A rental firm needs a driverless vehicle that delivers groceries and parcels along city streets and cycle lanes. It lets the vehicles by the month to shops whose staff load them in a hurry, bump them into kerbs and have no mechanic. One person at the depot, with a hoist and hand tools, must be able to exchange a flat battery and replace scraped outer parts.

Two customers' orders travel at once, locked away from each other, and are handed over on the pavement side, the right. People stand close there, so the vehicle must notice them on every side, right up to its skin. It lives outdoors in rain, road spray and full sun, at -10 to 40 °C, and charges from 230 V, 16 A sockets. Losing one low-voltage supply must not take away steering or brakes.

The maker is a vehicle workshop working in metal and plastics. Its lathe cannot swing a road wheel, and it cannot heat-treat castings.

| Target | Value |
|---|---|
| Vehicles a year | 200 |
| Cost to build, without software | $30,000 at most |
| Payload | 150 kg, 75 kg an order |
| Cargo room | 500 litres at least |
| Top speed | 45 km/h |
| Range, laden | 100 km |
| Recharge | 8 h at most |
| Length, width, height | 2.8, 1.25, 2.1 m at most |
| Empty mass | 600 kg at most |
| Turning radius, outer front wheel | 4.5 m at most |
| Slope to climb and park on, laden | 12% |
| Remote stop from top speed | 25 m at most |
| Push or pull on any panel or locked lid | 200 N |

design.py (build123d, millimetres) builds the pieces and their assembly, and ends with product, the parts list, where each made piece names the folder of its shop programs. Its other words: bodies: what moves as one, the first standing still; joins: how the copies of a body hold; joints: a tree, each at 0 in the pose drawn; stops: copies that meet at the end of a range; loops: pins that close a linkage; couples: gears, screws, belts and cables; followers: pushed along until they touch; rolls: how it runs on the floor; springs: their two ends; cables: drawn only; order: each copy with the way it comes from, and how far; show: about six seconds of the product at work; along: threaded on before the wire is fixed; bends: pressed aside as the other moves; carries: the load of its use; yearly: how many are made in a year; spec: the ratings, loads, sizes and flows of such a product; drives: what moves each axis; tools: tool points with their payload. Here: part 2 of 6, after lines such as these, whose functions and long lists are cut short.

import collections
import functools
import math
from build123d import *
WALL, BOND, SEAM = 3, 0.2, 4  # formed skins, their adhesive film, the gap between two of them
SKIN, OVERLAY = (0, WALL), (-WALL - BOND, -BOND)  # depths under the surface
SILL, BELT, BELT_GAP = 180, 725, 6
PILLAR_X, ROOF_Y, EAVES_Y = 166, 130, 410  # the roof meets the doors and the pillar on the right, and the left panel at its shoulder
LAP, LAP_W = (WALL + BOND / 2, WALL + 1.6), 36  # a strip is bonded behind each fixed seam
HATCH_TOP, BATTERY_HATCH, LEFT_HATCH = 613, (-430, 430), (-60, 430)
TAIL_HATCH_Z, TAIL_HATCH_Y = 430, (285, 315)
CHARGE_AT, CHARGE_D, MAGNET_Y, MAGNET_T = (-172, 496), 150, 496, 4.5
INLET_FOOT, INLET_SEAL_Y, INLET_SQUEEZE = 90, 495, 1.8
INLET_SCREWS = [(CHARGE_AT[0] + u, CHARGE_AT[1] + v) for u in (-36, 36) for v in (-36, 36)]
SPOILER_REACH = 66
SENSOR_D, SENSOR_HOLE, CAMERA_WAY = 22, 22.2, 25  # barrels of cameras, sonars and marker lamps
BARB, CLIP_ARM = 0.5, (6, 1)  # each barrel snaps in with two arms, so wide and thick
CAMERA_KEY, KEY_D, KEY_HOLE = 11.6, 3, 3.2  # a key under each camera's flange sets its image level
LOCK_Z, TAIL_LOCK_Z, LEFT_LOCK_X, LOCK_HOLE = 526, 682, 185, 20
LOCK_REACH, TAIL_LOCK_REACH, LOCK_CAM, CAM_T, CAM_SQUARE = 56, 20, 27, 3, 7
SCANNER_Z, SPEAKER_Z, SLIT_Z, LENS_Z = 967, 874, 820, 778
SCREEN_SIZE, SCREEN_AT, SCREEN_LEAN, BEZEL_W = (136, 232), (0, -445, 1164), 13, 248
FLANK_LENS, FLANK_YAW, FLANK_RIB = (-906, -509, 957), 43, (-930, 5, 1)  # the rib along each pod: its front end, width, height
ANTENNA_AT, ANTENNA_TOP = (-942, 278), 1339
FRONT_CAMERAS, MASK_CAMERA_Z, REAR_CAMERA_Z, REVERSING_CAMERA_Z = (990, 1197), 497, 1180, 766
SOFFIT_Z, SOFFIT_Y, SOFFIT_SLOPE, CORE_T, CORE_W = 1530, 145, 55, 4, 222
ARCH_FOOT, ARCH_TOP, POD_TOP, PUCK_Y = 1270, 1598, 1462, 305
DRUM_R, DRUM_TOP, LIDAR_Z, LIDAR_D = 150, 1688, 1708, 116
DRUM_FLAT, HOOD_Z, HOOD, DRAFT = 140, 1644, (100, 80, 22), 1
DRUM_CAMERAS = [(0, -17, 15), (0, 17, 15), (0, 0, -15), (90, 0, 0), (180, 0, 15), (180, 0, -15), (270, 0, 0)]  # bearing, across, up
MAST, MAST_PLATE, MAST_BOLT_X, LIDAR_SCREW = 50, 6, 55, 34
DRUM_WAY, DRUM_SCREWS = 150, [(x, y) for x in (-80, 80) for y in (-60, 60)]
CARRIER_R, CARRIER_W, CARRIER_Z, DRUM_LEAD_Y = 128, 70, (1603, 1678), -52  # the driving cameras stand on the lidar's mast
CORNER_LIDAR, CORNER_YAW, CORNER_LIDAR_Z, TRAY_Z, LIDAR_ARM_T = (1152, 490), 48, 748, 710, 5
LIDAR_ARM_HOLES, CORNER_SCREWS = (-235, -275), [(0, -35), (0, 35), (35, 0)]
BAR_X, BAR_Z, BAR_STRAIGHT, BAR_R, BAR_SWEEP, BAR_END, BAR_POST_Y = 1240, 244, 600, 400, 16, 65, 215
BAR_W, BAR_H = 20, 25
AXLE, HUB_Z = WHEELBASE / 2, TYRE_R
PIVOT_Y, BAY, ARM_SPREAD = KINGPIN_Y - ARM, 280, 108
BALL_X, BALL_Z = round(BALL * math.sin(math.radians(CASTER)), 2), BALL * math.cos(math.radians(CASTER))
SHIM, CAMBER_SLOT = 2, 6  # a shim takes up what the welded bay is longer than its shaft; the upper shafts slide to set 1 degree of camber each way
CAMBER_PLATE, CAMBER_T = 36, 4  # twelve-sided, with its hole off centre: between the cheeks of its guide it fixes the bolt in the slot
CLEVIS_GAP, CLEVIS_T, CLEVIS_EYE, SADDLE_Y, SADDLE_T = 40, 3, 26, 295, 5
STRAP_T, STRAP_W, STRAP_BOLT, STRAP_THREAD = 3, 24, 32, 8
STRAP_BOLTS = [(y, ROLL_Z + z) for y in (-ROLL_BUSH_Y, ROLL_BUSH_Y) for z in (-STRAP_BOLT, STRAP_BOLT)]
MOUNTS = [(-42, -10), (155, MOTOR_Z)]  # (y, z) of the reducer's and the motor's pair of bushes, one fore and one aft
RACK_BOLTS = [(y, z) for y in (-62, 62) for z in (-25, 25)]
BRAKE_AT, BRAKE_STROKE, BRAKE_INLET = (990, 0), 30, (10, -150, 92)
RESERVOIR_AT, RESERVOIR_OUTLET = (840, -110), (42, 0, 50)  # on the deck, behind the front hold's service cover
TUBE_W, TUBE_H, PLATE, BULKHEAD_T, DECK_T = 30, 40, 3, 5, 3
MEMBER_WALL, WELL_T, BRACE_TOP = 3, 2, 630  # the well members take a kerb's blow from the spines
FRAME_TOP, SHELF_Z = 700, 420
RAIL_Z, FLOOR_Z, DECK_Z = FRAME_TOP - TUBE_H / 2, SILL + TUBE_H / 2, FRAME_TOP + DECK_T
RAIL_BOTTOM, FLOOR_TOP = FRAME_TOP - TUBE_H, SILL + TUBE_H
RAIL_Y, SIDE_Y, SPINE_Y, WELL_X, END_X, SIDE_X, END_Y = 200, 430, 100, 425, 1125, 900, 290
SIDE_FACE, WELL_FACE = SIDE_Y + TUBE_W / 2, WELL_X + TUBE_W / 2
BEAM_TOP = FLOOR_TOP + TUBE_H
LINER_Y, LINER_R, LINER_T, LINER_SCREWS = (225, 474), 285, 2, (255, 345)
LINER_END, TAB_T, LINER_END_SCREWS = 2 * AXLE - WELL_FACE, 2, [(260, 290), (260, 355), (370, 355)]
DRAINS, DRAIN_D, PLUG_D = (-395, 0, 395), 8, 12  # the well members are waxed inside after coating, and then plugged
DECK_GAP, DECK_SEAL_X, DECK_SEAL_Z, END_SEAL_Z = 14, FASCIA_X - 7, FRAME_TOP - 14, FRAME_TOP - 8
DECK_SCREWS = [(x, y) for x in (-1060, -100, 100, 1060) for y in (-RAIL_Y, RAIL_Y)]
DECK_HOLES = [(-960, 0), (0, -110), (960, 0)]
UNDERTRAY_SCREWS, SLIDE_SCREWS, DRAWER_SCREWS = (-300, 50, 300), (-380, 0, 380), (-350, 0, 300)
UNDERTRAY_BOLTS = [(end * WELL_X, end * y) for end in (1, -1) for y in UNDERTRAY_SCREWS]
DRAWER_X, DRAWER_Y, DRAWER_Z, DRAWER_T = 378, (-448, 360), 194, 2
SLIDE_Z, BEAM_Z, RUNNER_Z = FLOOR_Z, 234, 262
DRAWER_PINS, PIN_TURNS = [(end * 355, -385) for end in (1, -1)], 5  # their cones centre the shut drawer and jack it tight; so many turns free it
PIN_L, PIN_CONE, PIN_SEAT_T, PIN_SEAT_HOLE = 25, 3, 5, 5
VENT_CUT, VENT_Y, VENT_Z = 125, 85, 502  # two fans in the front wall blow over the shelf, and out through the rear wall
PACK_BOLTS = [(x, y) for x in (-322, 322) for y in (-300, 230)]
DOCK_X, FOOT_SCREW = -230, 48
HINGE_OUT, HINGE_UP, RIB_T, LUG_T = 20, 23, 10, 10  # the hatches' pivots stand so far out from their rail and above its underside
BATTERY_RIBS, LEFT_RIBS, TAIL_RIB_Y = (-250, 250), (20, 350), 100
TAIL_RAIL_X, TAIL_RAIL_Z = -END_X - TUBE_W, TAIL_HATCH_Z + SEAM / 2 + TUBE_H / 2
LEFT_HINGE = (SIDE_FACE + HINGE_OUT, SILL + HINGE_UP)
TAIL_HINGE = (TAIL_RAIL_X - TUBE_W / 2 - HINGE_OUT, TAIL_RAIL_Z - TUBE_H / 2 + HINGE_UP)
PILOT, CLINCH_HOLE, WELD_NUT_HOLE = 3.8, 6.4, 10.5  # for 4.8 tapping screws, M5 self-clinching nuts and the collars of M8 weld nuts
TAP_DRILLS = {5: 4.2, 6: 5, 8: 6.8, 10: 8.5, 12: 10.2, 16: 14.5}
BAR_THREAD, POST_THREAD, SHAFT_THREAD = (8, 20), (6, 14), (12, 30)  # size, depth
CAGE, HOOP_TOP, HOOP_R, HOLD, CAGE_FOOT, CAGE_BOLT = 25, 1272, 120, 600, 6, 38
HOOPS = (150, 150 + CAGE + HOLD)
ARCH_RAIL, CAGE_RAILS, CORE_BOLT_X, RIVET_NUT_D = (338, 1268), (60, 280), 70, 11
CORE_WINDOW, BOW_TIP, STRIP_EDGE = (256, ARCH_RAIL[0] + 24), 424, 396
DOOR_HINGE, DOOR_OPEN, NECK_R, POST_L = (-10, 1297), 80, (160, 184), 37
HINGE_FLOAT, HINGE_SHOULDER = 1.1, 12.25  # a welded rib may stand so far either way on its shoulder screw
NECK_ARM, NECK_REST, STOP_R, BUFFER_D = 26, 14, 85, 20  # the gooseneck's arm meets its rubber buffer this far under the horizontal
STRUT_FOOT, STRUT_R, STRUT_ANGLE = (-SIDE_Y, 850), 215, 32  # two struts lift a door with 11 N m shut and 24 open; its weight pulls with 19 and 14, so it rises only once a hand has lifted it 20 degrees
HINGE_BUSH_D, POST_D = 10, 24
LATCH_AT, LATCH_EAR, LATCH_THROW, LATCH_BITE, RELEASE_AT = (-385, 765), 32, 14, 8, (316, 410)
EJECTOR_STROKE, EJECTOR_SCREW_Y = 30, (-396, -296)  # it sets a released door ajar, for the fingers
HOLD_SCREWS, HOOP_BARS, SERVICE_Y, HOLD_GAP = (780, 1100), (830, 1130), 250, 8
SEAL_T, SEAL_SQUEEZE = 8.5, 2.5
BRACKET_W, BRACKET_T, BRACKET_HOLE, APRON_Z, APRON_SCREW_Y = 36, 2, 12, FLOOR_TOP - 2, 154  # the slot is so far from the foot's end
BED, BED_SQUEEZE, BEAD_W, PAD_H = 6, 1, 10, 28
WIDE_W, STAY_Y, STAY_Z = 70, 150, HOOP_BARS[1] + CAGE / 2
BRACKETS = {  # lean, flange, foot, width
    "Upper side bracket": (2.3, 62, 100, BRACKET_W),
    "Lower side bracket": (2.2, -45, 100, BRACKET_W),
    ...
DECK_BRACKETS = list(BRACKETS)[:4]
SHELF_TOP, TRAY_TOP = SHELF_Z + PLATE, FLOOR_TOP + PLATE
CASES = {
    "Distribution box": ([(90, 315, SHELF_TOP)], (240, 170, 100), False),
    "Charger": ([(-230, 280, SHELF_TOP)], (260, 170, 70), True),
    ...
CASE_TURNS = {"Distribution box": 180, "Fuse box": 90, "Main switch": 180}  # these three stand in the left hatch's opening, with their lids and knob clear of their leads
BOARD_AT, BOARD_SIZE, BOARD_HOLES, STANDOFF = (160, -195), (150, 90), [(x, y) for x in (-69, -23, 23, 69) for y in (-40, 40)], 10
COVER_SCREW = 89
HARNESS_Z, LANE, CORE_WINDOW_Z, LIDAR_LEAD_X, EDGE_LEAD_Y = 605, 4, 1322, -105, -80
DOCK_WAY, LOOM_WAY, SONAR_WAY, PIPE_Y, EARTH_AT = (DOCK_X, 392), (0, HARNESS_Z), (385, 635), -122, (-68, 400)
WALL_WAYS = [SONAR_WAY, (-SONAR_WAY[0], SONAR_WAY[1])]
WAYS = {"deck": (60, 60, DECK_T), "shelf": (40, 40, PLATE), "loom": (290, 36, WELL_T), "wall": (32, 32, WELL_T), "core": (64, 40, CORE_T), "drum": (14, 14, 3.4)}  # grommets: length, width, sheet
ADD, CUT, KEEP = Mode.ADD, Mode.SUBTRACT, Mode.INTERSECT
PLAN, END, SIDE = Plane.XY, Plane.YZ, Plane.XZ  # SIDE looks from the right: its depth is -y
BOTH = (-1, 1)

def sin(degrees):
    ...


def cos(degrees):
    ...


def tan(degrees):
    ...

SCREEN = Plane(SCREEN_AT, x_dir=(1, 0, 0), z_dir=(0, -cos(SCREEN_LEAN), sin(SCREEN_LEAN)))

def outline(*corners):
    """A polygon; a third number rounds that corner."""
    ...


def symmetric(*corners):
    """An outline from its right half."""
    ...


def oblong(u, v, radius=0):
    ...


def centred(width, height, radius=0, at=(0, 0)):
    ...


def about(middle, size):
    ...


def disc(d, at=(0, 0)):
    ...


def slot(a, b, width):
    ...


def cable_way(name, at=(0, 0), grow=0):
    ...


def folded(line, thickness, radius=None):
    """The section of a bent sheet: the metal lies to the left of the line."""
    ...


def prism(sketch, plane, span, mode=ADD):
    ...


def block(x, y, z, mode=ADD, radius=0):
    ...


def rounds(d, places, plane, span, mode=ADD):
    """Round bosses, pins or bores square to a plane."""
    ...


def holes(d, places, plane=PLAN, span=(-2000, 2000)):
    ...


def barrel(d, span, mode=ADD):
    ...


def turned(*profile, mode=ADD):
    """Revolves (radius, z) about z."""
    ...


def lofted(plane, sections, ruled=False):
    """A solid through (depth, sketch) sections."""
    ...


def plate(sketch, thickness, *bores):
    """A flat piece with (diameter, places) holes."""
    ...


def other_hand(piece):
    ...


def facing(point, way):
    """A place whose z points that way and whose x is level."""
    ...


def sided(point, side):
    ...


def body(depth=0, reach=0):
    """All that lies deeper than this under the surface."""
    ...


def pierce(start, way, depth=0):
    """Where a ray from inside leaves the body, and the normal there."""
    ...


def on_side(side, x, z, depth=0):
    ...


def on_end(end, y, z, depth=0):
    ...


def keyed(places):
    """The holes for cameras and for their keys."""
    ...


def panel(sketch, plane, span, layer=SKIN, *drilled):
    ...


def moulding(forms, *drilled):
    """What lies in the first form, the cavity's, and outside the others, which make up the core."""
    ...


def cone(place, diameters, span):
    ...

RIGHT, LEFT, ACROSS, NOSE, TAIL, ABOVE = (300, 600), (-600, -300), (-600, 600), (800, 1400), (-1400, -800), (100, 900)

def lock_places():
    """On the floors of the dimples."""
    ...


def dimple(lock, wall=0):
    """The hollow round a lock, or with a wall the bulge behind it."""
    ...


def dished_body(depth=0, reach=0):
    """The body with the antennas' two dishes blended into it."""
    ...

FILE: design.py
def screen_bezel_forms():
    def funnel(wall):
        """From the screen's face outward."""
        return lofted(SCREEN, [(depth, centred(SCREEN_SIZE[0] + 2 * out, SCREEN_SIZE[1] + 2 * out, 5 + out)) for depth, out in ((0, wall), (60, wall + 2))], ruled=True)

    with BuildPart() as outside:
        add(lofted(SCREEN, [(depth, oblong(about(0, BEZEL_W + 2 * out), (-149 - out, 152 + out), 32 + out)) for depth, out in ((-40, 2), (50, -1))], ruled=True))
        add(body(OVERLAY[0]), mode=KEEP, clean=False)
        add(funnel(0), mode=CUT, clean=False)
    with BuildPart() as inside:
        add(body(-BOND), clean=False)
        add(funnel(WALL), mode=CUT, clean=False)
    return outside.part, inside.part


def make_screen_bezel():
    return moulding(screen_bezel_forms())


def lens_bosses():
    return [on_side(-1, 0, LENS_Z), on_end(-1, 0, REVERSING_CAMERA_Z)]


def make_lens_boss():
    with BuildPart() as part:
        turned((14, 0), (30, 0), (30, 2), (19, 13, 4), (SENSOR_HOLE / 2, 13), (SENSOR_HOLE / 2, 13 - WALL), (14, 13 - WALL))
        holes(KEY_HOLE + 0.2, [(CAMERA_KEY, 0)])
    return part.part


def flank_lens(side):
    return facing(sided(FLANK_LENS, side), (sin(FLANK_YAW), side * cos(FLANK_YAW), 0))


def flank_pod_forms():
    rows = [(435, -1004, -830, 170, 45), (490, -992, -850, 136, 42), (520, -977, -880, 98, 34), (534, -962, -905, 52, 18)]  # out, back, front, height, corner

    def lump(wall):
        sections = []
        for y, back, front, height, r in rows:
            low, high = about(FLANK_LENS[2], height - 2 * wall)
            rake = height / 6
            sections.append((y - wall * (y > 500), outline((back + wall - rake, low, r - wall), (front, low), (front, high), (back + wall + rake, high, r - wall))))
        return lofted(SIDE, sections).split(Plane(flank_lens(-1)).offset(-wall), Keep.BOTTOM)

    front, width, height = FLANK_RIB
    with BuildPart() as outside:
        add(lofted(SIDE, [(y, oblong((-1020, front + out), about(FLANK_LENS[2], width + 2 * out))) for y, out in ((440, 2), (540, 0))], ruled=True))
        add(lump(-height), mode=KEEP, clean=False)
        add(lump(0), clean=False)
    return outside.part, lump(WALL), body(-BOND / 2)


def make_right_flank_pod():
    return moulding(flank_pod_forms(), *keyed([flank_lens(-1)]))


def make_left_flank_pod():
    return other_hand(make_right_flank_pod())


def antenna_pod_forms():
    rows = [(1230, 186), (1306, 180), (1312, 168), (ANTENNA_TOP - 7, 164), (ANTENNA_TOP, 148)]  # height, length

    def lump(wall):
        sizes = [(z - wall * (1 if z == ANTENNA_TOP else 0.4), length - wall * (0.8 if z == ANTENNA_TOP else 2)) for z, length in rows]
        return lofted(PLAN, [(z, centred(length, length - 68, length / 2 - 44, sided(ANTENNA_AT, -1))) for z, length in sizes], ruled=True)

    return lump(0), lump(WALL), dished_body(OVERLAY[0] - BOND, SPOILER_REACH)


def make_right_antenna_pod():
    return moulding(antenna_pod_forms())


def make_left_antenna_pod():
    return other_hand(make_right_antenna_pod())


# ======== Sensor tower ========

CORE_FOOT_Z = ARCH_RAIL[1] + CAGE / 2
POD_FOOT, POD_LEAN, POD_SLITS, POD_SLIT_L = (401, 1320), 9, (1374, 1386), 58


def soffit_y(z):
    return SOFFIT_Y + (SOFFIT_Z - z) / tan(SOFFIT_SLOPE)


def pod_lens(side):
    z = 1425
    return facing((0, side * (POD_FOOT[0] - (z - POD_FOOT[1]) * tan(POD_LEAN)), z), (0, side * cos(POD_LEAN), sin(POD_LEAN)))


def arch_section(wall=0):
    return symmetric((409 - 1.15 * wall, ARCH_FOOT), (222 - 0.6 * wall, ARCH_TOP - wall, 75 - wall))


def arch_cover_forms():
    def lump(wall):
        with BuildPart() as part:
            prism(arch_section(wall), END, (-200, 200))
            prism(symmetric((144 - wall, ARCH_FOOT), (108 - wall, ARCH_TOP + 1)), SIDE, ACROSS, KEEP)
            chamfer([e for e in part.edges() if abs(e.center().X) > 50 and e.center().Z > ARCH_FOOT + 1], 4 - 0.6 * wall)
            turned((0, 1500), (DRUM_R + 3 - wall, 1500), (DRUM_R - wall, ARCH_TOP - wall), (0, ARCH_TOP - wall))
            for side in BOTH:
                niche = [(z, oblong(about(0, 176 + 2 * out), sorted((side * (246 - out), side * 500)), 35 + out)) for z, out in ((POD_TOP - wall, wall), (1620, wall + 5))]
                add(lofted(PLAN, niche, ruled=True), mode=CUT)
        return part.part

    with BuildPart() as room:
        add(lump(WALL))
        prism(symmetric((soffit_y(1250), 1250), (SOFFIT_Y, SOFFIT_Z, 40)), END, (-200, 200))
        barrel(DRUM_WAY, (SOFFIT_Z, ARCH_TOP))
        rounds(20, [(0, side * (PUCK_Y - 40)) for side in BOTH], PLAN, (POD_TOP - 10, POD_TOP))  # cable ways
    return lump(0), room.part, body(-BOND)


def make_arch_cover():
    cable_ways = [facing((0, side * 326, 1414), (0, side * cos(30), sin(30))) for side in BOTH]
    return moulding(arch_cover_forms(), (16, cable_ways), (5.5, [Pos(*at, ARCH_TOP) for at in DRUM_SCREWS]))


def arch_pod_forms():
    def lump(wall):
        sections = []
        for z, half in ((ARCH_FOOT - 10, 124), (POD_TOP - wall, 72 + wall / 4)):
            out = wall - POD_FOOT[0] + (z - POD_FOOT[1]) * tan(POD_LEAN)
            sections.append((z, symmetric((half - wall, out, 9 - wall), (half + 12 - wall, out + 120 - 2 * wall))))
        return lofted(PLAN, sections, ruled=True)

    with BuildPart() as outside:
        add(lump(0))
        for z in POD_SLITS:  # two blind slits, which run out upward so that they leave the mould
            y = (z - POD_FOOT[1]) * tan(POD_LEAN) - POD_FOOT[0] + 1
            add(lofted(PLAN, [(z + rise, oblong(about(0, POD_SLIT_L + rise / 10), (y - 5, y + rise * tan(DRAFT)))) for rise in (0, 9)], ruled=True), mode=CUT)
    with BuildPart() as arch:
        prism(arch_section(), END, (-200, 200))
    return outside.part, lump(WALL), arch.part, body(-BOND)


def make_right_arch_pod():
    return moulding(arch_pod_forms(), *keyed([pod_lens(-1)]))


def make_left_arch_pod():
    return other_hand(make_right_arch_pod())


def make_right_arch_piping():
    """The rubber bead that runs round the foot of the arch and of its pod."""
    sketch = symmetric((140, -262), (144, -382, 8), (116, -382, 4), (116, -405, 12))
    return moulding((panel(sketch, PLAN, (1200, 1400), (-WALL, 0)), arch_cover_forms()[0], arch_pod_forms()[0]))


def make_left_arch_piping():
    return other_hand(make_right_arch_piping())


def core_leg(side):
    return facing((0, side * soffit_y(CORE_WINDOW_Z), CORE_WINDOW_Z), (0, side * sin(SOFFIT_SLOPE), cos(SOFFIT_SLOPE)))


def make_arch_core():
    half = [(ARCH_RAIL[0] + 16, CORE_FOOT_Z), (soffit_y(CORE_FOOT_Z), CORE_FOOT_Z), (SOFFIT_Y, SOFFIT_Z)]
    with BuildPart() as part:
        prism(folded([(-y, z) for y, z in half] + half[::-1], CORE_T, 6), END, about(0, CORE_W))
        prism(disc(2 * DRUM_R - 6) & centred(400, 200), PLAN, (SOFFIT_Z, SOFFIT_Z + CORE_T))
        holes(9, [(a * CORE_BOLT_X, b * ARCH_RAIL[0]) for a in BOTH for b in BOTH] + [(a * MAST_BOLT_X, 0) for a in BOTH])
        holes(12, DRUM_SCREWS)  # for the driver
        for leg in (Plane(core_leg(side)) for side in BOTH):
            prism(symmetric((CORE_W / 2 + 17, 56), (CORE_W / 2, 240)), leg, (0, CORE_T))
            prism(cable_way("core"), leg, (-10, 10), CUT)  # cable way
    return part.part


def make_mast():
    return box_tube(LIDAR_Z - SOFFIT_Z - CORE_T - 2 * MAST_PLATE, MAST, MAST, wall=3)


def make_mast_foot():
    return plate(centred(140, 58, 8), MAST_PLATE, (RIVET_NUT_D, [(a * MAST_BOLT_X, 0) for a in BOTH]), (20, [(0, 0)]))


def make_mast_head():
    return plate(disc(LIDAR_D), MAST_PLATE, (5.5, [(a * LIDAR_SCREW, b * LIDAR_SCREW) for a in BOTH for b in BOTH]), (20, [(0, 0)]))


def drum_window(bearing):
    return facing((DRUM_FLAT * cos(bearing), DRUM_FLAT * sin(bearing), HOOD_Z), (cos(bearing), sin(bearing), tan(DRAFT)))


def drum_ports():
    return [drum_window(bearing) * Pos(across, up) for bearing, across, up in DRUM_CAMERAS]


def drum_cameras():
    return [Rot(0, 0, bearing) * facing((CARRIER_R, across, HOOD_Z + up), (1, 0, 0)) for bearing, across, up in DRUM_CAMERAS]


def make_camera_carrier():
    """A cross with its four ends turned up, welded round the mast"""
    low, high = CARRIER_Z
    channel = folded([(-CARRIER_R, high), (-CARRIER_R, low), (CARRIER_R, low), (CARRIER_R, high)], PLATE)
    with BuildPart() as part:
        for plane in (SIDE, END):
            prism(channel, plane, about(0, CARRIER_W))
        prism(centred(MAST + 0.2, MAST + 0.2, 4), PLAN, CARRIER_Z, CUT)
        holes(34, [(0, DRUM_LEAD_Y)])
        holes(12, [(a * LIDAR_SCREW, b * LIDAR_SCREW) for a in BOTH for b in BOTH])  # for the driver
        for place in drum_cameras():
            prism(disc(SENSOR_HOLE) + slot((0, 0), (CAMERA_KEY, 0), KEY_HOLE), Plane(place), (-PLATE, 0), CUT)
    return part.part


def make_hood_pane():
    """Shuts the drum in front of the cameras"""
    return plate(centred(HOOD[0] - 10, HOOD[1] - 8, 11), 2)


def below(z):
    return Pos(-2000, -2000, z - 100) * Solid.make_box(4000, 4000, 100)


def camera_drum_forms():
    neck, low, high = LIDAR_D / 2 + 4, ARCH_TOP - 10, LIDAR_Z - 2

    def lump(wall):
        with BuildPart() as part:
            turned((0, low), (DRUM_R + 1 - wall, low), (DRUM_R - 1 - wall, DRUM_TOP - wall, 6 - wall), (neck + 4 - wall, DRUM_TOP + 10 - wall), (neck - wall, high), (0, high))
            add(lofted(PLAN, [(z, centred(*[2 * (DRUM_FLAT - wall - (z - HOOD_Z) * tan(DRAFT))] * 2)) for z in (low - 1, high + 1)], ruled=True), mode=KEEP)
        return part.part

    return lump(0), lump(WALL), below(ARCH_TOP)


def make_camera_drum():
    return moulding(camera_drum_forms(), (CAMERA_WAY, drum_ports()), (WAYS["drum"][0], [Pos(LIDAR_LEAD_X, 0, DRUM_TOP + 6)]))


def make_drum_floor():
    """Bonded into the drum and screwed to the arch from below, so that the drum lifts off over the cameras and the lidar"""
    flats = 2 * (DRUM_FLAT - WALL + (HOOD_Z - ARCH_TOP - PLATE) * tan(DRAFT)) - 0.1
    cross = [centred(*(2 * CARRIER_R + 10, CARRIER_W + 6)[::way], 3) for way in BOTH]
    return plate((disc(2 * (DRUM_R - WALL) + 1.3) & centred(flats, flats)) - cross, PLATE, (DRUM_WAY, [(0, 0)]), (PILOT, DRUM_SCREWS))


def make_neck_seal():
    with BuildPart() as part:
        turned((LIDAR_D / 2, 0), (LIDAR_D / 2 + 3.4, 0), (LIDAR_D / 2 + 1.4, 4), (LIDAR_D / 2, 4))
    return part.part


def camera_hood_forms():
    width, height, depth = HOOD

    def lump(wall):
        return lofted(PLAN, [(0, centred(width - 2 * wall, height - 2 * wall, 14 - wall)), (depth - wall, centred(width - 12 - 2 * wall, height - 6 - 2 * wall, 12 - wall))], ruled=True)

    return lump(0), lump(2.5), plate(centred(width - 24, height - 16, 9), depth), below(0)


def make_camera_hood():
    return moulding(camera_hood_forms())


def make_lidar_arm():
    """Leaves the body through the belt seam; the origin is under the lidar."""
    high = BELT - LIDAR_ARM_T / 2
    with BuildPart() as part:
        prism(folded([(-295, DECK_Z), (-200, DECK_Z), (-155, high), (50, high)], LIDAR_ARM_T, 8), SIDE, about(0, 90))
        holes(9, [(x, 0) for x in LIDAR_ARM_HOLES])
        holes(5.5, CORNER_SCREWS)
        prism(slot((-125, 0), (-20, 0), 14), PLAN, (0, 1000), CUT)  # cable way
    return part.part


def lidar_tray_forms():
    seat, low = BELT + LIDAR_ARM_T / 2, TRAY_Z - 8

    def lump(wall):
        with BuildPart() as part:
            prism(symmetric((42 - wall, low), (39 - wall, 815 - wall, 14 - wall)), END, (-150, -50))
            prism(outline((-150, low), (-61 - wall, low), (-64 - wall, 820), (-150, 820)), SIDE, ACROSS, KEEP)
            prism(symmetric((53 - wall, low), (52 - wall, 735 - wall, 5 - wall)), END, (-150, -20))
            turned((0, low), (75 - wall, low), (74 - wall, 738 - wall, 4 - wall), (60 - wall, 741 - wall), (57 - wall, CORNER_LIDAR_Z - wall), (0, CORNER_LIDAR_Z - wall))
        return part.part

    with BuildPart() as room:
        add(lump(WALL))
        add([cone(Pos(*at), (10, 10.6), (seat, CORNER_LIDAR_Z)) for at in CORNER_SCREWS], mode=CUT)
        add([cone(Pos(*at), (6.3, 5.3), (TRAY_Z, CORNER_LIDAR_Z)) for at in CORNER_SCREWS])
        barrel(50, (TRAY_Z, CORNER_LIDAR_Z))
    return corner_lidar(-1) * lump(0), corner_lidar(-1) * room.part, below(TRAY_Z), body(OVERLAY[0] - 1)


def make_right_lidar_tray():
    return moulding(lidar_tray_forms())


def make_left_lidar_tray():
    return other_hand(make_right_lidar_tray())


def corner_lidar(side):
    return Pos(*sided(CORNER_LIDAR, side)) * Rot(0, 0, side * CORNER_YAW)


def along_bar(section):
    """Sweeps a section (forward, up) along the contact bar."""
    corner = BAR_STRAIGHT / 2 + BAR_R * tan(BAR_SWEEP / 2)
    leg = BAR_END + BAR_R * tan(BAR_SWEEP / 2)
    tip = (-leg * sin(BAR_SWEEP), corner + leg * cos(BAR_SWEEP))
    with BuildPart() as part:
        with BuildLine() as path:
            FilletPolyline(sided(tip, -1), (0, -corner), (0, corner), tip, radius=BAR_R)
        sweep(Plane((*sided(tip, -1), 0), x_dir=(cos(BAR_SWEEP), -sin(BAR_SWEEP), 0), z_dir=(-sin(BAR_SWEEP), -cos(BAR_SWEEP), 0)) * section, path.wire())
    return part.part


def make_contact_bar():
    with BuildPart() as part:
        add(along_bar(centred(BAR_W, BAR_H)))
        holes(9, [(y, 0) for y in (-BAR_POST_Y, EDGE_LEAD_Y, BAR_POST_Y)], END)
    return part.part


def make_safety_edge():
    """Its lips clip round the bar, and peel back from the screws."""
    front, back, top = BAR_W / 2, -BAR_W / 2, BAR_H / 2
    half = [(front, top), (back, top), (back, top - 0.8), (back - 2, top), (back - 2, 15), (front + 22, 15, 12)]
    with BuildPart() as part:
        add(along_bar(outline(*half, *[(u, -v, *r) for u, v, *r in reversed(half)])))
        holes(16, [(side * BAR_POST_Y, 0) for side in BOTH], END, (0, BAR_W / 2 + 10))
    return part.part


# ======== Chassis ========


def box_tube(length, width=TUBE_W, height=TUBE_H, wall=2, top=(), bottom=(), through=(), across=()):
    """A tube along x, about its middle. top, bottom: pilots in that wall; through, across: (diameter, x) in both."""
    with BuildPart() as part:
        prism(centred(width, height, wall + 1) - centred(width - 2 * wall, height - 2 * wall, 1), END, about(0, length))
        for places, span in ((top, (0, height)), (bottom, (-height, 0))):
            if places:
                holes(PILOT, [(x, 0) for x in places], PLAN, span)
        for bores, plane in ((through, PLAN), (across, SIDE)):
            for d, x in bores:
                holes(d, [(x, 0)], plane)
    return part.part


CAGE_BOLTS = [end * x for end in BOTH for x in (HOOPS[0] - CAGE_BOLT, HOOPS[1] + CAGE_BOLT)]
POST_Z = (SILL + RAIL_BOTTOM) / 2


def make_top_rail():
    return box_tube(2 * END_X - TUBE_W, top=sorted({x for x, _ in DECK_SCREWS}))


def make_side_rail():
    return box_tube(2 * SIDE_X, bottom=(-AXLE, AXLE), through=[(RIVET_NUT_D, x) for x in CAGE_BOLTS])


def make_end_rail():
    return box_tube(2 * END_Y, top=(-FOOT_SCREW, FOOT_SCREW), bottom=(-APRON_SCREW_Y, APRON_SCREW_Y))


def make_outrigger():
    return box_tube(SIDE_Y - RAIL_Y - TUBE_W)


def make_well_post():
    return box_tube(RAIL_BOTTOM - SILL, TUBE_W, TUBE_W, top=[z - POST_Z for z in LINER_SCREWS])


def make_well_member():
    with BuildPart() as part:
        add(box_tube(2 * SIDE_Y - TUBE_W, wall=MEMBER_WALL, across=[(6.6, y) for y in SLIDE_SCREWS]))
        holes(RIVET_NUT_D, [(y, 0) for y in UNDERTRAY_SCREWS], PLAN, (-TUBE_H, 0))
        holes(DRAIN_D, [(y, 0) for y in DRAINS], PLAN, (-TUBE_H, 0))
        holes(PLUG_D, [(y, 0) for y in SLIDE_SCREWS], SIDE, (0, TUBE_W))  # the heads pass the outer wall
    return part.part


def make_member_plug():
    r, inside = PLUG_D / 2, -MEMBER_WALL
    with BuildPart() as part:
        turned((0, 0), (r - 1.5, 0), (r - 1.5, inside - 3), (r - 0.5, inside - 3), (r + BARB, inside), (r, inside), (r, 0), (r + 3, 0), (r + 2, 1.5), (0, 1.5))
    return part.part


def make_shelf_rail():
    return box_tube(2 * WELL_X - TUBE_W)


def make_sill_rail():
    return box_tube(2 * WELL_X - TUBE_W, top=about(DOCK_X, 2 * FOOT_SCREW))


def make_spine():
    return box_tube(END_X - WELL_X)


BRACE_RUN = AXLE - BAY / 2 - BULKHEAD_T - WELL_X - WELL_T / 2
BRACE_L = BRACE_RUN / cos(45)
BOOM = ((RAIL_Y + TUBE_W / 2 - CORNER_LIDAR[1]) / sin(CORNER_YAW), -195)  # along the lidar's arm, from under the lidar


def make_brace():
    """Rises at 45 degrees from the shelf's edge to the inner bulkhead."""
    low, high = about(0, BRACE_L)
    with BuildPart() as part:
        add(box_tube(BRACE_L + 2 * TUBE_W, TUBE_W, TUBE_W))
        prism(outline((low - 20, -20), (high - 20, -20), (high + 20, 20), (low + 20, 20)), SIDE, ACROSS, KEEP)
    return part.part


def make_lidar_boom():
    """Mitred to the top rail; it carries a corner lidar's arm."""
    root, tip = BOOM
    with BuildPart() as part:
        add(box_tube(-3 * root, through=[(RIVET_NUT_D, x) for x in LIDAR_ARM_HOLES]))
        prism(outline((root + 20 / tan(CORNER_YAW), -20), (tip, -20), (tip, 20), (root - 20 / tan(CORNER_YAW), 20)), PLAN, ACROSS, KEEP)
    return part.part


def make_well_wall():
    """Shuts the battery and electronics bay against the wheels' spray."""
    post, rail = SIDE_Y - TUBE_W / 2, RAIL_Y - TUBE_W / 2 - 0.5
    vents = [centred(VENT_CUT, VENT_CUT, 2, (side * VENT_Y, VENT_Z)) for side in BOTH]
    ways = [cable_way("loom", LOOM_WAY), *(cable_way("wall", at) for at in WALL_WAYS)]
    return plate(symmetric((post, FLOOR_TOP), (post, RAIL_BOTTOM), (rail, RAIL_BOTTOM), (rail, FRAME_TOP - 0.5)) - vents - ways, WELL_T)


def make_pin_lug():
    reach = WELL_X - TUBE_W / 2 - DRAWER_PINS[0][0]
    return plate(outline((-18, -18, 12), (reach, -28), (reach, 28), (-18, 18, 12)), LUG_T, (10, [(0, 0)]))


def make_tail_post():
    return box_tube(TAIL_RAIL_Z + TUBE_H / 2 - BEAM_TOP, TUBE_W, TUBE_W)


def make_tail_rail():
    return box_tube(2 * TAIL_RIB_Y + 60, top=(-FOOT_SCREW, FOOT_SCREW))


def make_bulkhead():
    """Two to an axle; they carry the wishbones, the anti-roll bar, and the drive unit or the rack."""
    spine, rail = about(SPINE_Y, TUBE_W + 0.4), RAIL_Y - TUBE_W / 2 - 0.2
    sketch = symmetric((spine[0], SILL), (spine[0], FLOOR_TOP), (spine[1], FLOOR_TOP), (spine[1], SILL), (170, SILL, 15), (170, 430, 60), (RAIL_Y + TUBE_W / 2, 600, 60), (RAIL_Y + TUBE_W / 2, RAIL_BOTTOM), (rail, RAIL_BOTTOM), (rail, FRAME_TOP - 5))
    window = symmetric((120, 440, 25), (172, 645, 25))
    pivots = [(side * PIVOT_Y, HUB_Z - BALL_Z) for side in BOTH]
    camber_slots = [slot(*[(y, HUB_Z + BALL_Z) for y in about(side * PIVOT_Y, CAMBER_SLOT)], 12.5) for side in BOTH]
    mounts = [(y, HUB_Z + z) for y, z in MOUNTS]
    return plate(sketch - window - camber_slots, BULKHEAD_T, (12.5, pivots + mounts), (STRAP_THREAD, STRAP_BOLTS), (9, [(y, tie_ball(1, 1).Z + z) for y, z in RACK_BOLTS]))


def make_camber_guide():
    """About the upper pivot's bolt, on a bulkhead's outer face."""
    half, top = CAMBER_PLATE / 2 + 0.1, (CAMBER_PLATE + CAMBER_SLOT) / 2 + 1
    return plate(oblong(about(0, 2 * half + 16), (-14, top + 8), 3) - oblong((-half, half), (-20, top), 2), PLATE)


def make_camber_plate():
    with BuildSketch() as sketch:
        with Locations((0, CAMBER_SLOT / 2)):
            RegularPolygon(CAMBER_PLATE / 2, 12, major_radius=False, rotation=15)
    return plate(sketch.sketch, CAMBER_T, (12.2, [(0, 0)]))


def make_toe_lug():
    reach = BAY / 2 - (tie_ball(1, 1).X - AXLE)
    return plate(outline((-18, -18, 12), (reach, -30), (reach, 18), (-18, 18, 12)), 12, (12, [(0, 0)]))


def make_clevis():
    half = CLEVIS_GAP / 2 + CLEVIS_T
    with BuildPart() as part:
        prism(folded([(-half, CLEVIS_EYE + 14), (-half, 0), (half, 0), (half, CLEVIS_EYE + 14)], CLEVIS_T), SIDE, about(0, TUBE_W))
        prism(symmetric((TUBE_W / 2, 0), (TUBE_W / 2, CLEVIS_EYE + 14, 12)), END, (-50, 50), KEEP)
        holes(10.2, [(0, CLEVIS_EYE)], END)
    return part.part


def make_harness_bridge():
    half, low = RAIL_Y - TUBE_W / 2, HARNESS_Z - 15
    with BuildPart() as part:
        prism(folded([(-half, RAIL_Z + 10), (-half, low), (half, low), (half, RAIL_Z + 10)], PLATE), END, about(0, TUBE_W))
    return part.part


def make_hatch_lug():
    return plate(outline((-HINGE_OUT, -9), (9, -9, 8.5), (9, 9, 8.5), (-HINGE_OUT, 9)), LUG_T, (6, [(0, 0)]))


def make_lock_keeper():
    return plate(outline((-20, LOCK_Z + 18, 6), (20, LOCK_Z + 18, 6), (45, RAIL_Z), (-45, RAIL_Z)), PLATE)


def make_tail_keeper():
    """A hook on the upper end rail, behind which the tail lock's cam turns; y runs outward from the cam's back."""
    cam = Plane(cam_places()[2] * Pos(LUG_T / 2, 0))
    rail, face, clear = round((-END_X - TUBE_W / 2 - cam.origin.X) / cam.z_dir.X, 2), 2 * CAM_T + 0.1, LOCK_CAM + 14
    return plate(outline((clear, rail), (clear + 20, rail), (clear + 14, face + 10, 8), (LOCK_CAM - 9, face + 10, 3), (LOCK_CAM - 9, face), (clear, face, 3)), LUG_T)


def make_inlet_bracket():
    """Stands on the left shelf rail, and takes the pull of the charging cord."""
    x, z = CHARGE_AT
    return plate(oblong(about(x, INLET_FOOT + 10), (SHELF_Z - TUBE_H + 5, z + INLET_FOOT / 2 + 5), 8), PLATE, (60, [CHARGE_AT]), (5.5, INLET_SCREWS))


def make_liner_tab():
    """Stands on a lower end rail, and holds the far end of a wheel liner."""
    (near, _), _, (far, high) = LINER_END_SCREWS
    return plate(outline((near - 70, BEAM_TOP), (END_Y, BEAM_TOP), (far + 15, high - 15, 10), (far + 15, high + 15, 10), (near - 15, high + 15, 10)), TAB_T, (PILOT, LINER_END_SCREWS))

def tapped_depth(size, depth):
    """How deep a blind thread is drilled."""
    return depth + size / 2


def tapped_hole(size, depth):
    core, floor = TAP_DRILLS[size] / 2, -tapped_depth(size, depth)
    with BuildPart() as part:
        turned((0, 0), (size / 2, 0), (size / 2, -depth), (core, -depth), (core, floor), (0, floor - core * tan(20)))
    return part.part


def tapped_post(d, length, size, depth):
    with BuildPart() as part:
        barrel(d, (-length, 0))
        add(tapped_hole(size, depth), mode=CUT)
    return part.part


def make_bar_post():
    return tapped_post(20, BAR_X - BAR_W / 2 - END_X - TUBE_W / 2, *BAR_THREAD)


def case_screws(name):
    """Where a bought case is screwed down, from the middle of its foot."""
    length, width, _ = CASES[name][1]
    if width > length:
        return [(a * (length / 2 - 15), b * (width / 2 + 8)) for a in BOTH for b in BOTH]
    return [(a * (length / 2 + 8), b * (width / 2 - 15)) for a in BOTH for b in (BOTH if width > 120 else (0,))]


def case_places(name):
    return [Pos(at) * Rot(0, 0, CASE_TURNS.get(name, 0)) for at in CASES[name][0]]


CASE_SCREWS = [tuple((place * Pos(*at)).position) for name in CASES for place in case_places(name) for at in case_screws(name)]
CASE_SCREWS += [(BRAKE_AT[0] + u, BRAKE_AT[1] + v, TRAY_TOP) for u in (-34, 34) for v in (-75, -15)]
CASE_SCREWS += [(BOARD_AT[0] + a * COVER_SCREW, BOARD_AT[1], SHELF_TOP) for a in BOTH]
CASE_SCREWS += [(RELEASE_AT[0] + a * 22, RELEASE_AT[1], SHELF_TOP) for a in BOTH]


def make_shelf():
    sketch = centred(2 * WELL_X - TUBE_W - 4, 2 * SIDE_Y + 10, 6) + centred(2 * WELL_X - WELL_T, 2 * SIDE_Y - TUBE_W - 4) - cable_way("shelf", DOCK_WAY)
    standoffs = [(BOARD_AT[0] + u, BOARD_AT[1] + v) for u, v in BOARD_HOLES]
    return plate(sketch, PLATE, (CLINCH_HOLE, [(x, y) for x, y, z in CASE_SCREWS if z == SHELF_TOP]), (4.2, standoffs), (6, [EARTH_AT]))


def end_tray(end):
    screws = [(x, y) for x, y, z in CASE_SCREWS if z == TRAY_TOP and x * end > 0]
    return plate(oblong(sorted((end * 935, end * 1105)), (-190, 190), 10), PLATE, (CLINCH_HOLE, screws))


def make_front_tray():
    return end_tray(1)


def make_rear_tray():
    return end_tray(-1)


def make_undertray():
    """Reaches to the skins, but for where the left hatch swings in."""
    sketch = centred(2 * WELL_FACE, 944, 10) - oblong((LEFT_HATCH[0] - 5, 500), (SIDE_FACE - 5, 500), 5)
    return plate(sketch, 2, (9, UNDERTRAY_BOLTS), (11, DRAWER_PINS), (DRAIN_D + 2, [(end * WELL_X, y) for end in BOTH for y in DRAINS]))


def bracket(name):
    """An angle whose flange is bonded to a skin, and whose slot sets the skin's gaps; x points outward."""
    lean, flange, foot, width = BRACKETS[name]
    line = [(-foot, 0), (0, 0), (-flange * tan(lean), flange)] if flange > 0 else [(-flange * tan(lean), flange), (-BRACKET_T * tan(lean), BRACKET_T), (-foot, BRACKET_T)]
    with BuildPart() as part:
        prism(folded(line, BRACKET_T), SIDE, about(0, width))
        prism(slot(*[(x, 0) for x in about(BRACKET_HOLE - foot, 8)], 6), PLAN, (0, BRACKET_T), CUT)
    return part.part


def pad_place(name):
    """On a bracket's flange, near its tip."""
    lean, flange, *_ = BRACKETS[name]
    z = flange - math.copysign(PAD_H / 2 + 1, flange)
    return facing((-z * tan(lean), 0, z), (cos(lean), 0, sin(lean)))


def bracket_place(name, start, way):
    """Slides a bracket out from start until its pad is pressed on the skin."""
    point, normal = pierce((*start[:2], start[2] + pad_place(name).position.Z), way, WALL)
    out = Vector(normal.X, normal.Y).normalized()
    place = Plane((point.X, point.Y, start[2]), x_dir=out, z_dir=(0, 0, 1)).location
    corners = [(place * pad_place(name) * Pos(u, v, BED)).position for u in about(0, BRACKETS[name][3]) for v in about(0, PAD_H)]
    return place * Pos(min((pierce(tuple(c - out * 50), tuple(out), WALL)[0] - c).dot(out) for c in corners), 0, 0)


def to_side(skin_name, side, *xs):
    return [(skin_name, (x, 0, DECK_Z), (0, side, 0)) for x in xs]


def to_end(skin_name, end, y, z=DECK_Z):
    return [(skin_name, (0, side * y, z), (end, 0, 0)) for side in BOTH]


def from_hoop(skin_name, end, splay):
    return [(skin_name, (end * HOOPS[1], side * STAY_Y, STAY_Z), (end * cos(splay), side * sin(splay), 0)) for side in BOTH]


CAP_FLANKS = [ray for side in BOTH for ray in to_side("Front cap", side, 950) + to_side("Rear cap", side, -950)]
BRACKET_RAYS = {  # the skin that each copy holds, and from where and which way it reaches for it
    "Upper side bracket": to_side("Left panel", 1, -852, 0, 852) + to_side("Pillar", -1, -60, 60) + CAP_FLANKS,
    "Lower side bracket": to_side("Left side", 1, -710, -300, 300, 710) + to_side("Right side", -1, -660, -300, 300, 660),
    "Fascia bracket": to_end("Nose fascia", 1, 240) + to_end("Tail fascia", -1, 340),
    "Cap bracket": to_end("Front cap", 1, 130) + to_end("Rear cap", -1, 130),
    "Apron bracket": to_end("Nose fascia", 1, 158, APRON_Z) + to_end("Tail fascia", -1, 158, APRON_Z),
    "Front cap stay": from_hoop("Front cap", 1, 7.3),
    "Rear cap stay": from_hoop("Rear cap", -1, 5.6),
}
PADS = {"Bonding pad": BRACKET_W, "Wide bonding pad": WIDE_W}


def bracket_places(name):
    return [bracket_place(name, start, way) for _, start, way in BRACKET_RAYS[name]]


def pad_places(width):
    return [place * pad_place(name) for name in BRACKETS if BRACKETS[name][3] == width for place in bracket_places(name)]


def make_bonding_pad(width=BRACKET_W):
    return plate(centred(width, PAD_H), BED + BED_SQUEEZE)


def bracket_screws(names):
    return [(place * Pos(BRACKET_HOLE - BRACKETS[name][2], 0, BRACKET_T)).position for name in names for place in bracket_places(name)]


def make_upper_side_bracket():
    return bracket("Upper side bracket")


def make_lower_side_bracket():
    return bracket("Lower side bracket")


def make_cap_bracket():
    return bracket("Cap bracket")


def make_fascia_bracket():
    return bracket("Fascia bracket")


def make_apron_bracket():
    return bracket("Apron bracket")


def make_front_cap_stay():
    return bracket("Front cap stay")


def make_rear_cap_stay():
    return bracket("Rear cap stay")


def lidar_arm_bolts():
    return [(corner_lidar(side) * Pos(x, 0, 0)).position for side in BOTH for x in LIDAR_ARM_HOLES]


def make_deck():
    """Its edge follows the skins."""
    sketch = Pos(0, 0, -DECK_Z) * section(body(WALL + DECK_GAP), PLAN.offset(DECK_Z))
    bolts = [(x, side * SIDE_Y) for x in CAGE_BOLTS for side in BOTH]
    pilots = [(p.X, p.Y) for p in bracket_screws(DECK_BRACKETS)] + LATCH_SCREWS + EJECTOR_SCREWS + [(RESERVOIR_AT[0], y) for y in about(RESERVOIR_AT[1], 2 * FOOT_SCREW)]
    return plate(sketch, DECK_T, (9, bolts), (5.5, DECK_SCREWS), (WAYS["deck"][0], DECK_HOLES), (PILOT, pilots), (9, [(p.X, p.Y) for p in lidar_arm_bolts()]))


def deck_seal(side):
    """Under the deck's edge, from the side rail into the skin: it shuts the holds against the wheels' spray."""
    # Cut to stand 1.4 times the gap beyond the deck, and drawn only as far as the skin is thick
    with BuildPart() as part:
        block(about(0, 2 * DECK_SEAL_X), sorted((side * SIDE_FACE, side * 520)), (DECK_SEAL_Z, FRAME_TOP))
        add(body(WALL - SEAL_SQUEEZE), mode=KEEP, clean=False)
        for place in bracket_places("Lower side bracket"):
            prism(oblong((-BRACKET_T, 20), about(0, BRACKET_W)), Plane(place), (-30, 0), CUT)
    return part.part


def make_right_deck_seal():
    return deck_seal(-1)


def make_left_deck_seal():
    return deck_seal(1)


def end_seal(end):
    """Carries the side seals on round the nose or the tail; the brackets' pads close its notches."""
    # Cut to stand 1.4 times the gap beyond the deck, and drawn only as far as the skin is thick
    with BuildPart() as part:
        block(sorted((end * DECK_SEAL_X, end * 1300)), ACROSS, (END_SEAL_Z, FRAME_TOP))
        block(about(0, 2 * END_X + TUBE_W), about(0, 2 * END_Y), (RAIL_BOTTOM, DECK_Z), CUT)
        for place in bracket_places("Fascia bracket"):
            prism(oblong((-BRACKET_T, 20), about(0, BRACKET_W)), Plane(place), (-30, 0), CUT)
        add(body(WALL - SEAL_SQUEEZE), mode=KEEP, clean=False)
        add(body(WALL + DECK_GAP + 20), mode=CUT, clean=False)
        add(dimple(lock_places()[2], WALL - SEAL_SQUEEZE), mode=CUT, clean=False)
    return part.part


def make_nose_deck_seal():
    return end_seal(1)


def make_tail_deck_seal():
    return end_seal(-1)


def make_wheel_liner():
    """Front left and rear right; x runs from the axle toward the vehicle's end."""
    half = AXLE - WELL_FACE
    with BuildPart() as part:
        prism(folded([(half, BEAM_TOP + 10), (half, RAIL_BOTTOM), (-half, RAIL_BOTTOM), (-half, 235)], LINER_T, LINER_R - LINER_T), SIDE, (-LINER_Y[1], -LINER_Y[0]))
        centre = (half - LINER_R, RAIL_BOTTOM - LINER_R)
        for angle, y in ((24, 448), (52, 405)):  # stepped back where the body's corner closes in
            prism(outline(centre, (centre[0] + 600 * sin(angle), centre[1] + 600 * cos(angle)), (900, 0), (centre[0], 0)), SIDE, (-500, -y), CUT)
        holes(5.5, [(0, SIDE_Y)])
        holes(5.5, [(SIDE_Y, z) for z in LINER_SCREWS], END, (-400, -300))
        holes(5.5, LINER_END_SCREWS, END, (300, 400))
    return part.part


def make_mirrored_wheel_liner():
    return other_hand(make_wheel_liner())


def skin_line(side, span, heights):
    """(y, z) along the inside of a side skin, for a rib between two x."""
    return [(side * (min(abs(pierce((x, 0, z), (0, side, 0), WALL)[0].Y) for x in span) - BOND / 2), z) for z in heights]


def rib_outline(curve, *corners):
    """A rib: its bonded edge, then its corners back to the start."""
    with BuildSketch() as sketch:
        with BuildLine():
            Spline(*curve)
            Polyline(curve[-1], *corners, curve[0])
        make_face()
    return sketch.sketch


def side_stay(end):
    """Shuts the bay's corner between post and skin, from the undertray up to the deck's seal."""
    curve = skin_line(1, (end * (WELL_FACE - 6), end * WELL_FACE), [*range(SILL, DECK_SEAL_Z - 25, 50), DECK_SEAL_Z])
    return plate(rib_outline(curve, (SIDE_FACE, DECK_SEAL_Z), (SIDE_FACE, SILL)), 6)


def make_front_side_stay():
    return side_stay(1)


def make_rear_side_stay():
    return side_stay(-1)


def make_battery_hatch_rib():
    curve = skin_line(-1, [x for rib in BATTERY_RIBS for x in about(rib, RIB_T)], range(200, 601, 50))
    return plate(rib_outline(curve, (-485, 600), (DRAWER_Y[0], 360), (DRAWER_Y[0], 200)), RIB_T)


def left_hatch_rib(x):
    curve = skin_line(1, about(x, RIB_T), range(SILL + 4, 605, 42))
    y, z = LEFT_HINGE
    return plate(rib_outline(curve, (485, curve[-1][1]), (y - 11, z + 40), (y - 11, z - 6), (y, z - 13)), RIB_T, (8.2, [LEFT_HINGE]))


def make_aft_hatch_rib():
    return left_hatch_rib(LEFT_RIBS[0])


def make_fore_hatch_rib():
    return left_hatch_rib(LEFT_RIBS[1])


def make_tail_hatch_rib():
    x, z = TAIL_HINGE
    curve = [(pierce((0, TAIL_RIB_Y + RIB_T / 2, h), (-1, 0, 0), WALL)[0].X + BOND / 2, h) for h in range(TAIL_HATCH_Z + 6, 700, 32)]
    return plate(rib_outline(curve, (curve[-1][0] + 14, curve[-1][1]), (x + 11, z + 40), (x + 11, z - 6), (x, z - 13)), RIB_T, (8.2, [TAIL_HINGE]))


def make_drawer():
    front, top = DRAWER_Y[0], RUNNER_Z + 14
    with BuildPart() as part:
        prism(folded([(-DRAWER_X, top), (-DRAWER_X, DRAWER_Z), (DRAWER_X, DRAWER_Z), (DRAWER_X, top)], DRAWER_T), SIDE, (-DRAWER_Y[1], -front - 10))
        prism(folded([(front, 360), (front, DRAWER_Z), (front + 20, DRAWER_Z)], DRAWER_T), END, about(0, 2 * DRAWER_X - 30))
        holes(WELD_NUT_HOLE, PACK_BOLTS)
        holes(12, DRAWER_PINS)
        holes(6.6, [(y, RUNNER_Z) for y in DRAWER_SCREWS], END)
    return part.part


def make_pin_seat():
    with BuildPart() as part:
        add(plate(centred(30, 60, 4), PIN_SEAT_T, (PIN_SEAT_HOLE, [(0, 0)])))
        turned((0, 0), (5, 0), (0, 5), mode=CUT)
    return part.part


def make_drawer_pin():
    with BuildPart() as part:
        add(make_bolt(10, PIN_L))
        chamfer(part.edges().sort_by(Axis.Z)[0], PIN_CONE)
    return part.part


# ======== Cage, holds and door frames ========


def polar(radius, angle):
    """(y, z) from the doors' hinge, so far under the horizontal."""
    return DOOR_HINGE[0] - radius * cos(angle), DOOR_HINGE[1] - radius * sin(angle)


HOOP_FOOT = DECK_Z + CAGE_FOOT
HOOP_CROWN = HOOP_TOP + CAGE / 2
STATIONS = [(end, end * x, end * way) for end in (1, -1) for x, way in zip(HOOPS, (1, -1))]  # door, hoop's x, way into the hold
STRUT_TOP = polar(STRUT_R, STRUT_ANGLE)
STRUT_L = math.dist(STRUT_FOOT, STRUT_TOP)
STRUT_STROKE, STRUT_PISTON = 300, 81  # the door uses 258, and stops in the oil cushion 5 before the end
LATCH_WAY = (Vector(LATCH_AT) - Vector(DOOR_HINGE)).normalized().rotate(Axis.Z, -90)  # (y, z) in which the door leaves its bolt
BOW_FACE = CAGE / 2 - RIB_T  # from the hoop's middle toward the hold
BOW_ENDS = (HOOPS[0] + BOW_FACE - RIB_T, HOOPS[1] - BOW_FACE + RIB_T)  # the bows' faces toward the pillar and the cap
RIB_FACE = BOW_FACE + POST_L + HINGE_FLOAT
DOOR_STOP = tuple(Vector(DOOR_HINGE) + Vector(-STOP_R, (NECK_ARM + BUFFER_D) / 2).rotate(Axis.Z, NECK_REST))[:2]
DOOR_PINS = [(BOW_FACE + POST_L, DOOR_HINGE), (BOW_FACE + POST_L, DOOR_STOP), (CAGE / 2 + POST_L, STRUT_FOOT), (RIB_FACE + RIB_T, STRUT_TOP)]  # shoulder screws: the face each stands on, its place
SERVICE_SCREWS = [(side * SERVICE_Y, z) for side in BOTH for z in HOOP_BARS]
LATCH_SCREWS = [(x - way * back, LATCH_AT[0] + 24) for _, x, way in STATIONS for back in (60, 28)]
EJECTOR_X = HOOPS[0] + RIB_FACE + RIB_T / 2
EJECTOR_SCREWS = [(end * EJECTOR_X, y) for end in (1, -1) for y in EJECTOR_SCREW_Y]
DOOR_BAR_L = HOOPS[1] - HOOPS[0] - 2 * (RIB_FACE + RIB_T)
HOLD_WALLS = [(HOLD / 2, -SIDE_Y - CAGE / 2), (HOLD / 2, SIDE_Y + 28), (-HOLD / 2, SIDE_Y + 28), (-HOLD / 2, -SIDE_Y - CAGE / 2)]


def make_hoop():
    with BuildPart() as part:
        with BuildLine(END) as path:
            FilletPolyline((-SIDE_Y, HOOP_FOOT), (-SIDE_Y, HOOP_TOP), (SIDE_Y, HOOP_TOP), (SIDE_Y, HOOP_FOOT), radius=HOOP_R)
        sweep(Pos(0, -SIDE_Y, HOOP_FOOT) * (centred(CAGE, CAGE, 3) - centred(CAGE - 4, CAGE - 4, 1)), Wire(path.line.edges()))
        holes(PILOT, [(side * SIDE_Y, z) for side in BOTH for z in HOLD_SCREWS], END)
    return part.part


def make_cage_foot():
    return plate(oblong((-CAGE / 2, CAGE_BOLT + 16), about(0, 36), 3), CAGE_FOOT, (9, [(CAGE_BOLT, 0)]), (8, [(0, 0)]))


def make_cage_rail():
    return box_tube(HOLD, CAGE, CAGE)


def make_hoop_bar():
    """Backs the hold's end wall against sliding cargo; the upper bar at each end takes the cap's stays."""
    return box_tube(2 * SIDE_Y - CAGE, CAGE, CAGE, top=(-SERVICE_Y, SERVICE_Y), across=[(PILOT, side * STAY_Y) for side in BOTH])


def make_arch_rail():
    return box_tube(2 * HOOPS[0] - CAGE, CAGE, CAGE, through=[(RIVET_NUT_D, a * CORE_BOLT_X) for a in BOTH])


def bow_faces(station):
    _, x, way = STATIONS[station]
    return sorted((x + way * BOW_FACE, x + way * (BOW_FACE - RIB_T)))


def roof_line(span, across, depth=0):
    """(y, z) so far under the roof and the left panel, for a piece between two x."""
    hits = {y: [pierce((x, y, BELT), (0, 0, 1), WALL) for x in span] for y in across}
    return [(y, min(point.Z - depth / normal.Z for point, normal in hits[y])) for y in across]


def along_bow(station, tip=BOW_TIP):
    return *range(-107 if station % 2 else -287, tip - 10, 30), tip


def roof_bow(station):
    curve = roof_line(bow_faces(station), along_bow(station), BED)
    y, z = SIDE_Y - HOOP_R, HOOP_TOP - HOOP_R
    return plate(rib_outline(curve, (BOW_TIP, z), (y, z), (y, HOOP_CROWN), (curve[0][0], HOOP_CROWN)) - disc(2 * HOOP_R + CAGE, (y, z)), RIB_T)


def bow_bead(station):
    """The adhesive between a bow and the skins; it steps down under the eaves strip."""
    sections, low = [], roof_line(bow_faces(station), along_bow(station), BED)
    for x in bow_faces(station):
        high, step_down = roof_line([x], along_bow(station, STRIP_EDGE)), roof_line([x], (STRIP_EDGE, EAVES_Y, BOW_TIP), LAP[1] - WALL)
        with BuildSketch() as sketch:
            with BuildLine():
                for curve in (low, high, step_down):
                    Spline(*curve)
                for ends in ((low[0], high[0]), (high[-1], step_down[0]), (step_down[-1], low[-1])):
                    Line(*ends)
            make_face()
        sections.append((x, sketch.sketch))
    with BuildPart() as part:
        add(lofted(END, sections, ruled=True))
    return part.part


def make_front_pillar_bead():
    return bow_bead(0)


def make_front_bead():
    return bow_bead(1)


def make_rear_pillar_bead():
    return bow_bead(2)


def make_rear_bead():
    return bow_bead(3)


def make_front_pillar_bow():
    return roof_bow(0)


def make_front_bow():
    return roof_bow(1)


def make_rear_pillar_bow():
    return roof_bow(2)


def make_rear_bow():
    return roof_bow(3)


def make_pivot_post():
    return tapped_post(POST_D, POST_L, *POST_THREAD)


def make_hold_liner():
    (_, mouth), (_, back) = HOLD_WALLS[:2]
    with BuildPart() as part:
        prism(folded(HOLD_WALLS, WALL, 12), PLAN, (DECK_Z + HOLD_GAP, 1255))
        prism(outline((mouth, 0), (back + 5, 0), (back + 5, 1140), (SIDE_Y + 8, 1140), (340, 1255), (-340, 1255), (mouth, 1140)), END, ACROSS, KEEP)
        prism(slot(STRUT_FOOT, (mouth - 20, STRUT_FOOT[1]), 28), END, ACROSS, CUT)
        holes(5.5, [(side * SIDE_Y, z) for side in BOTH for z in HOLD_SCREWS], END)
        holes(14, [LATCH_AT], END)
        holes(5.5, SERVICE_SCREWS, END)
        prism(oblong(about(0, 2 * SERVICE_Y), (HOOP_BARS[0] + 15, HOOP_BARS[1] - 15), 30), END, ACROSS, CUT)
    return part.part


def make_hold_seal():
    """The liner's lower edge presses into it."""
    with BuildPart() as part:
        prism(folded(HOLD_WALLS, 10, 5), PLAN, (DECK_Z, DECK_Z + HOLD_GAP + 3))
    return part.part


def make_service_cover():
    """Behind it lie the latches, the screen, the cameras' plugs and the screws of the skins' brackets."""
    return plate(oblong(about(0, 2 * SERVICE_Y + 40), (HOOP_BARS[0] - 15, HOOP_BARS[1] + 15), 15), WALL, (5.5, SERVICE_SCREWS))


def rib_faces(station):
    _, x, way = STATIONS[station]
    return x + way * RIB_FACE, x + way * (RIB_FACE + RIB_T)
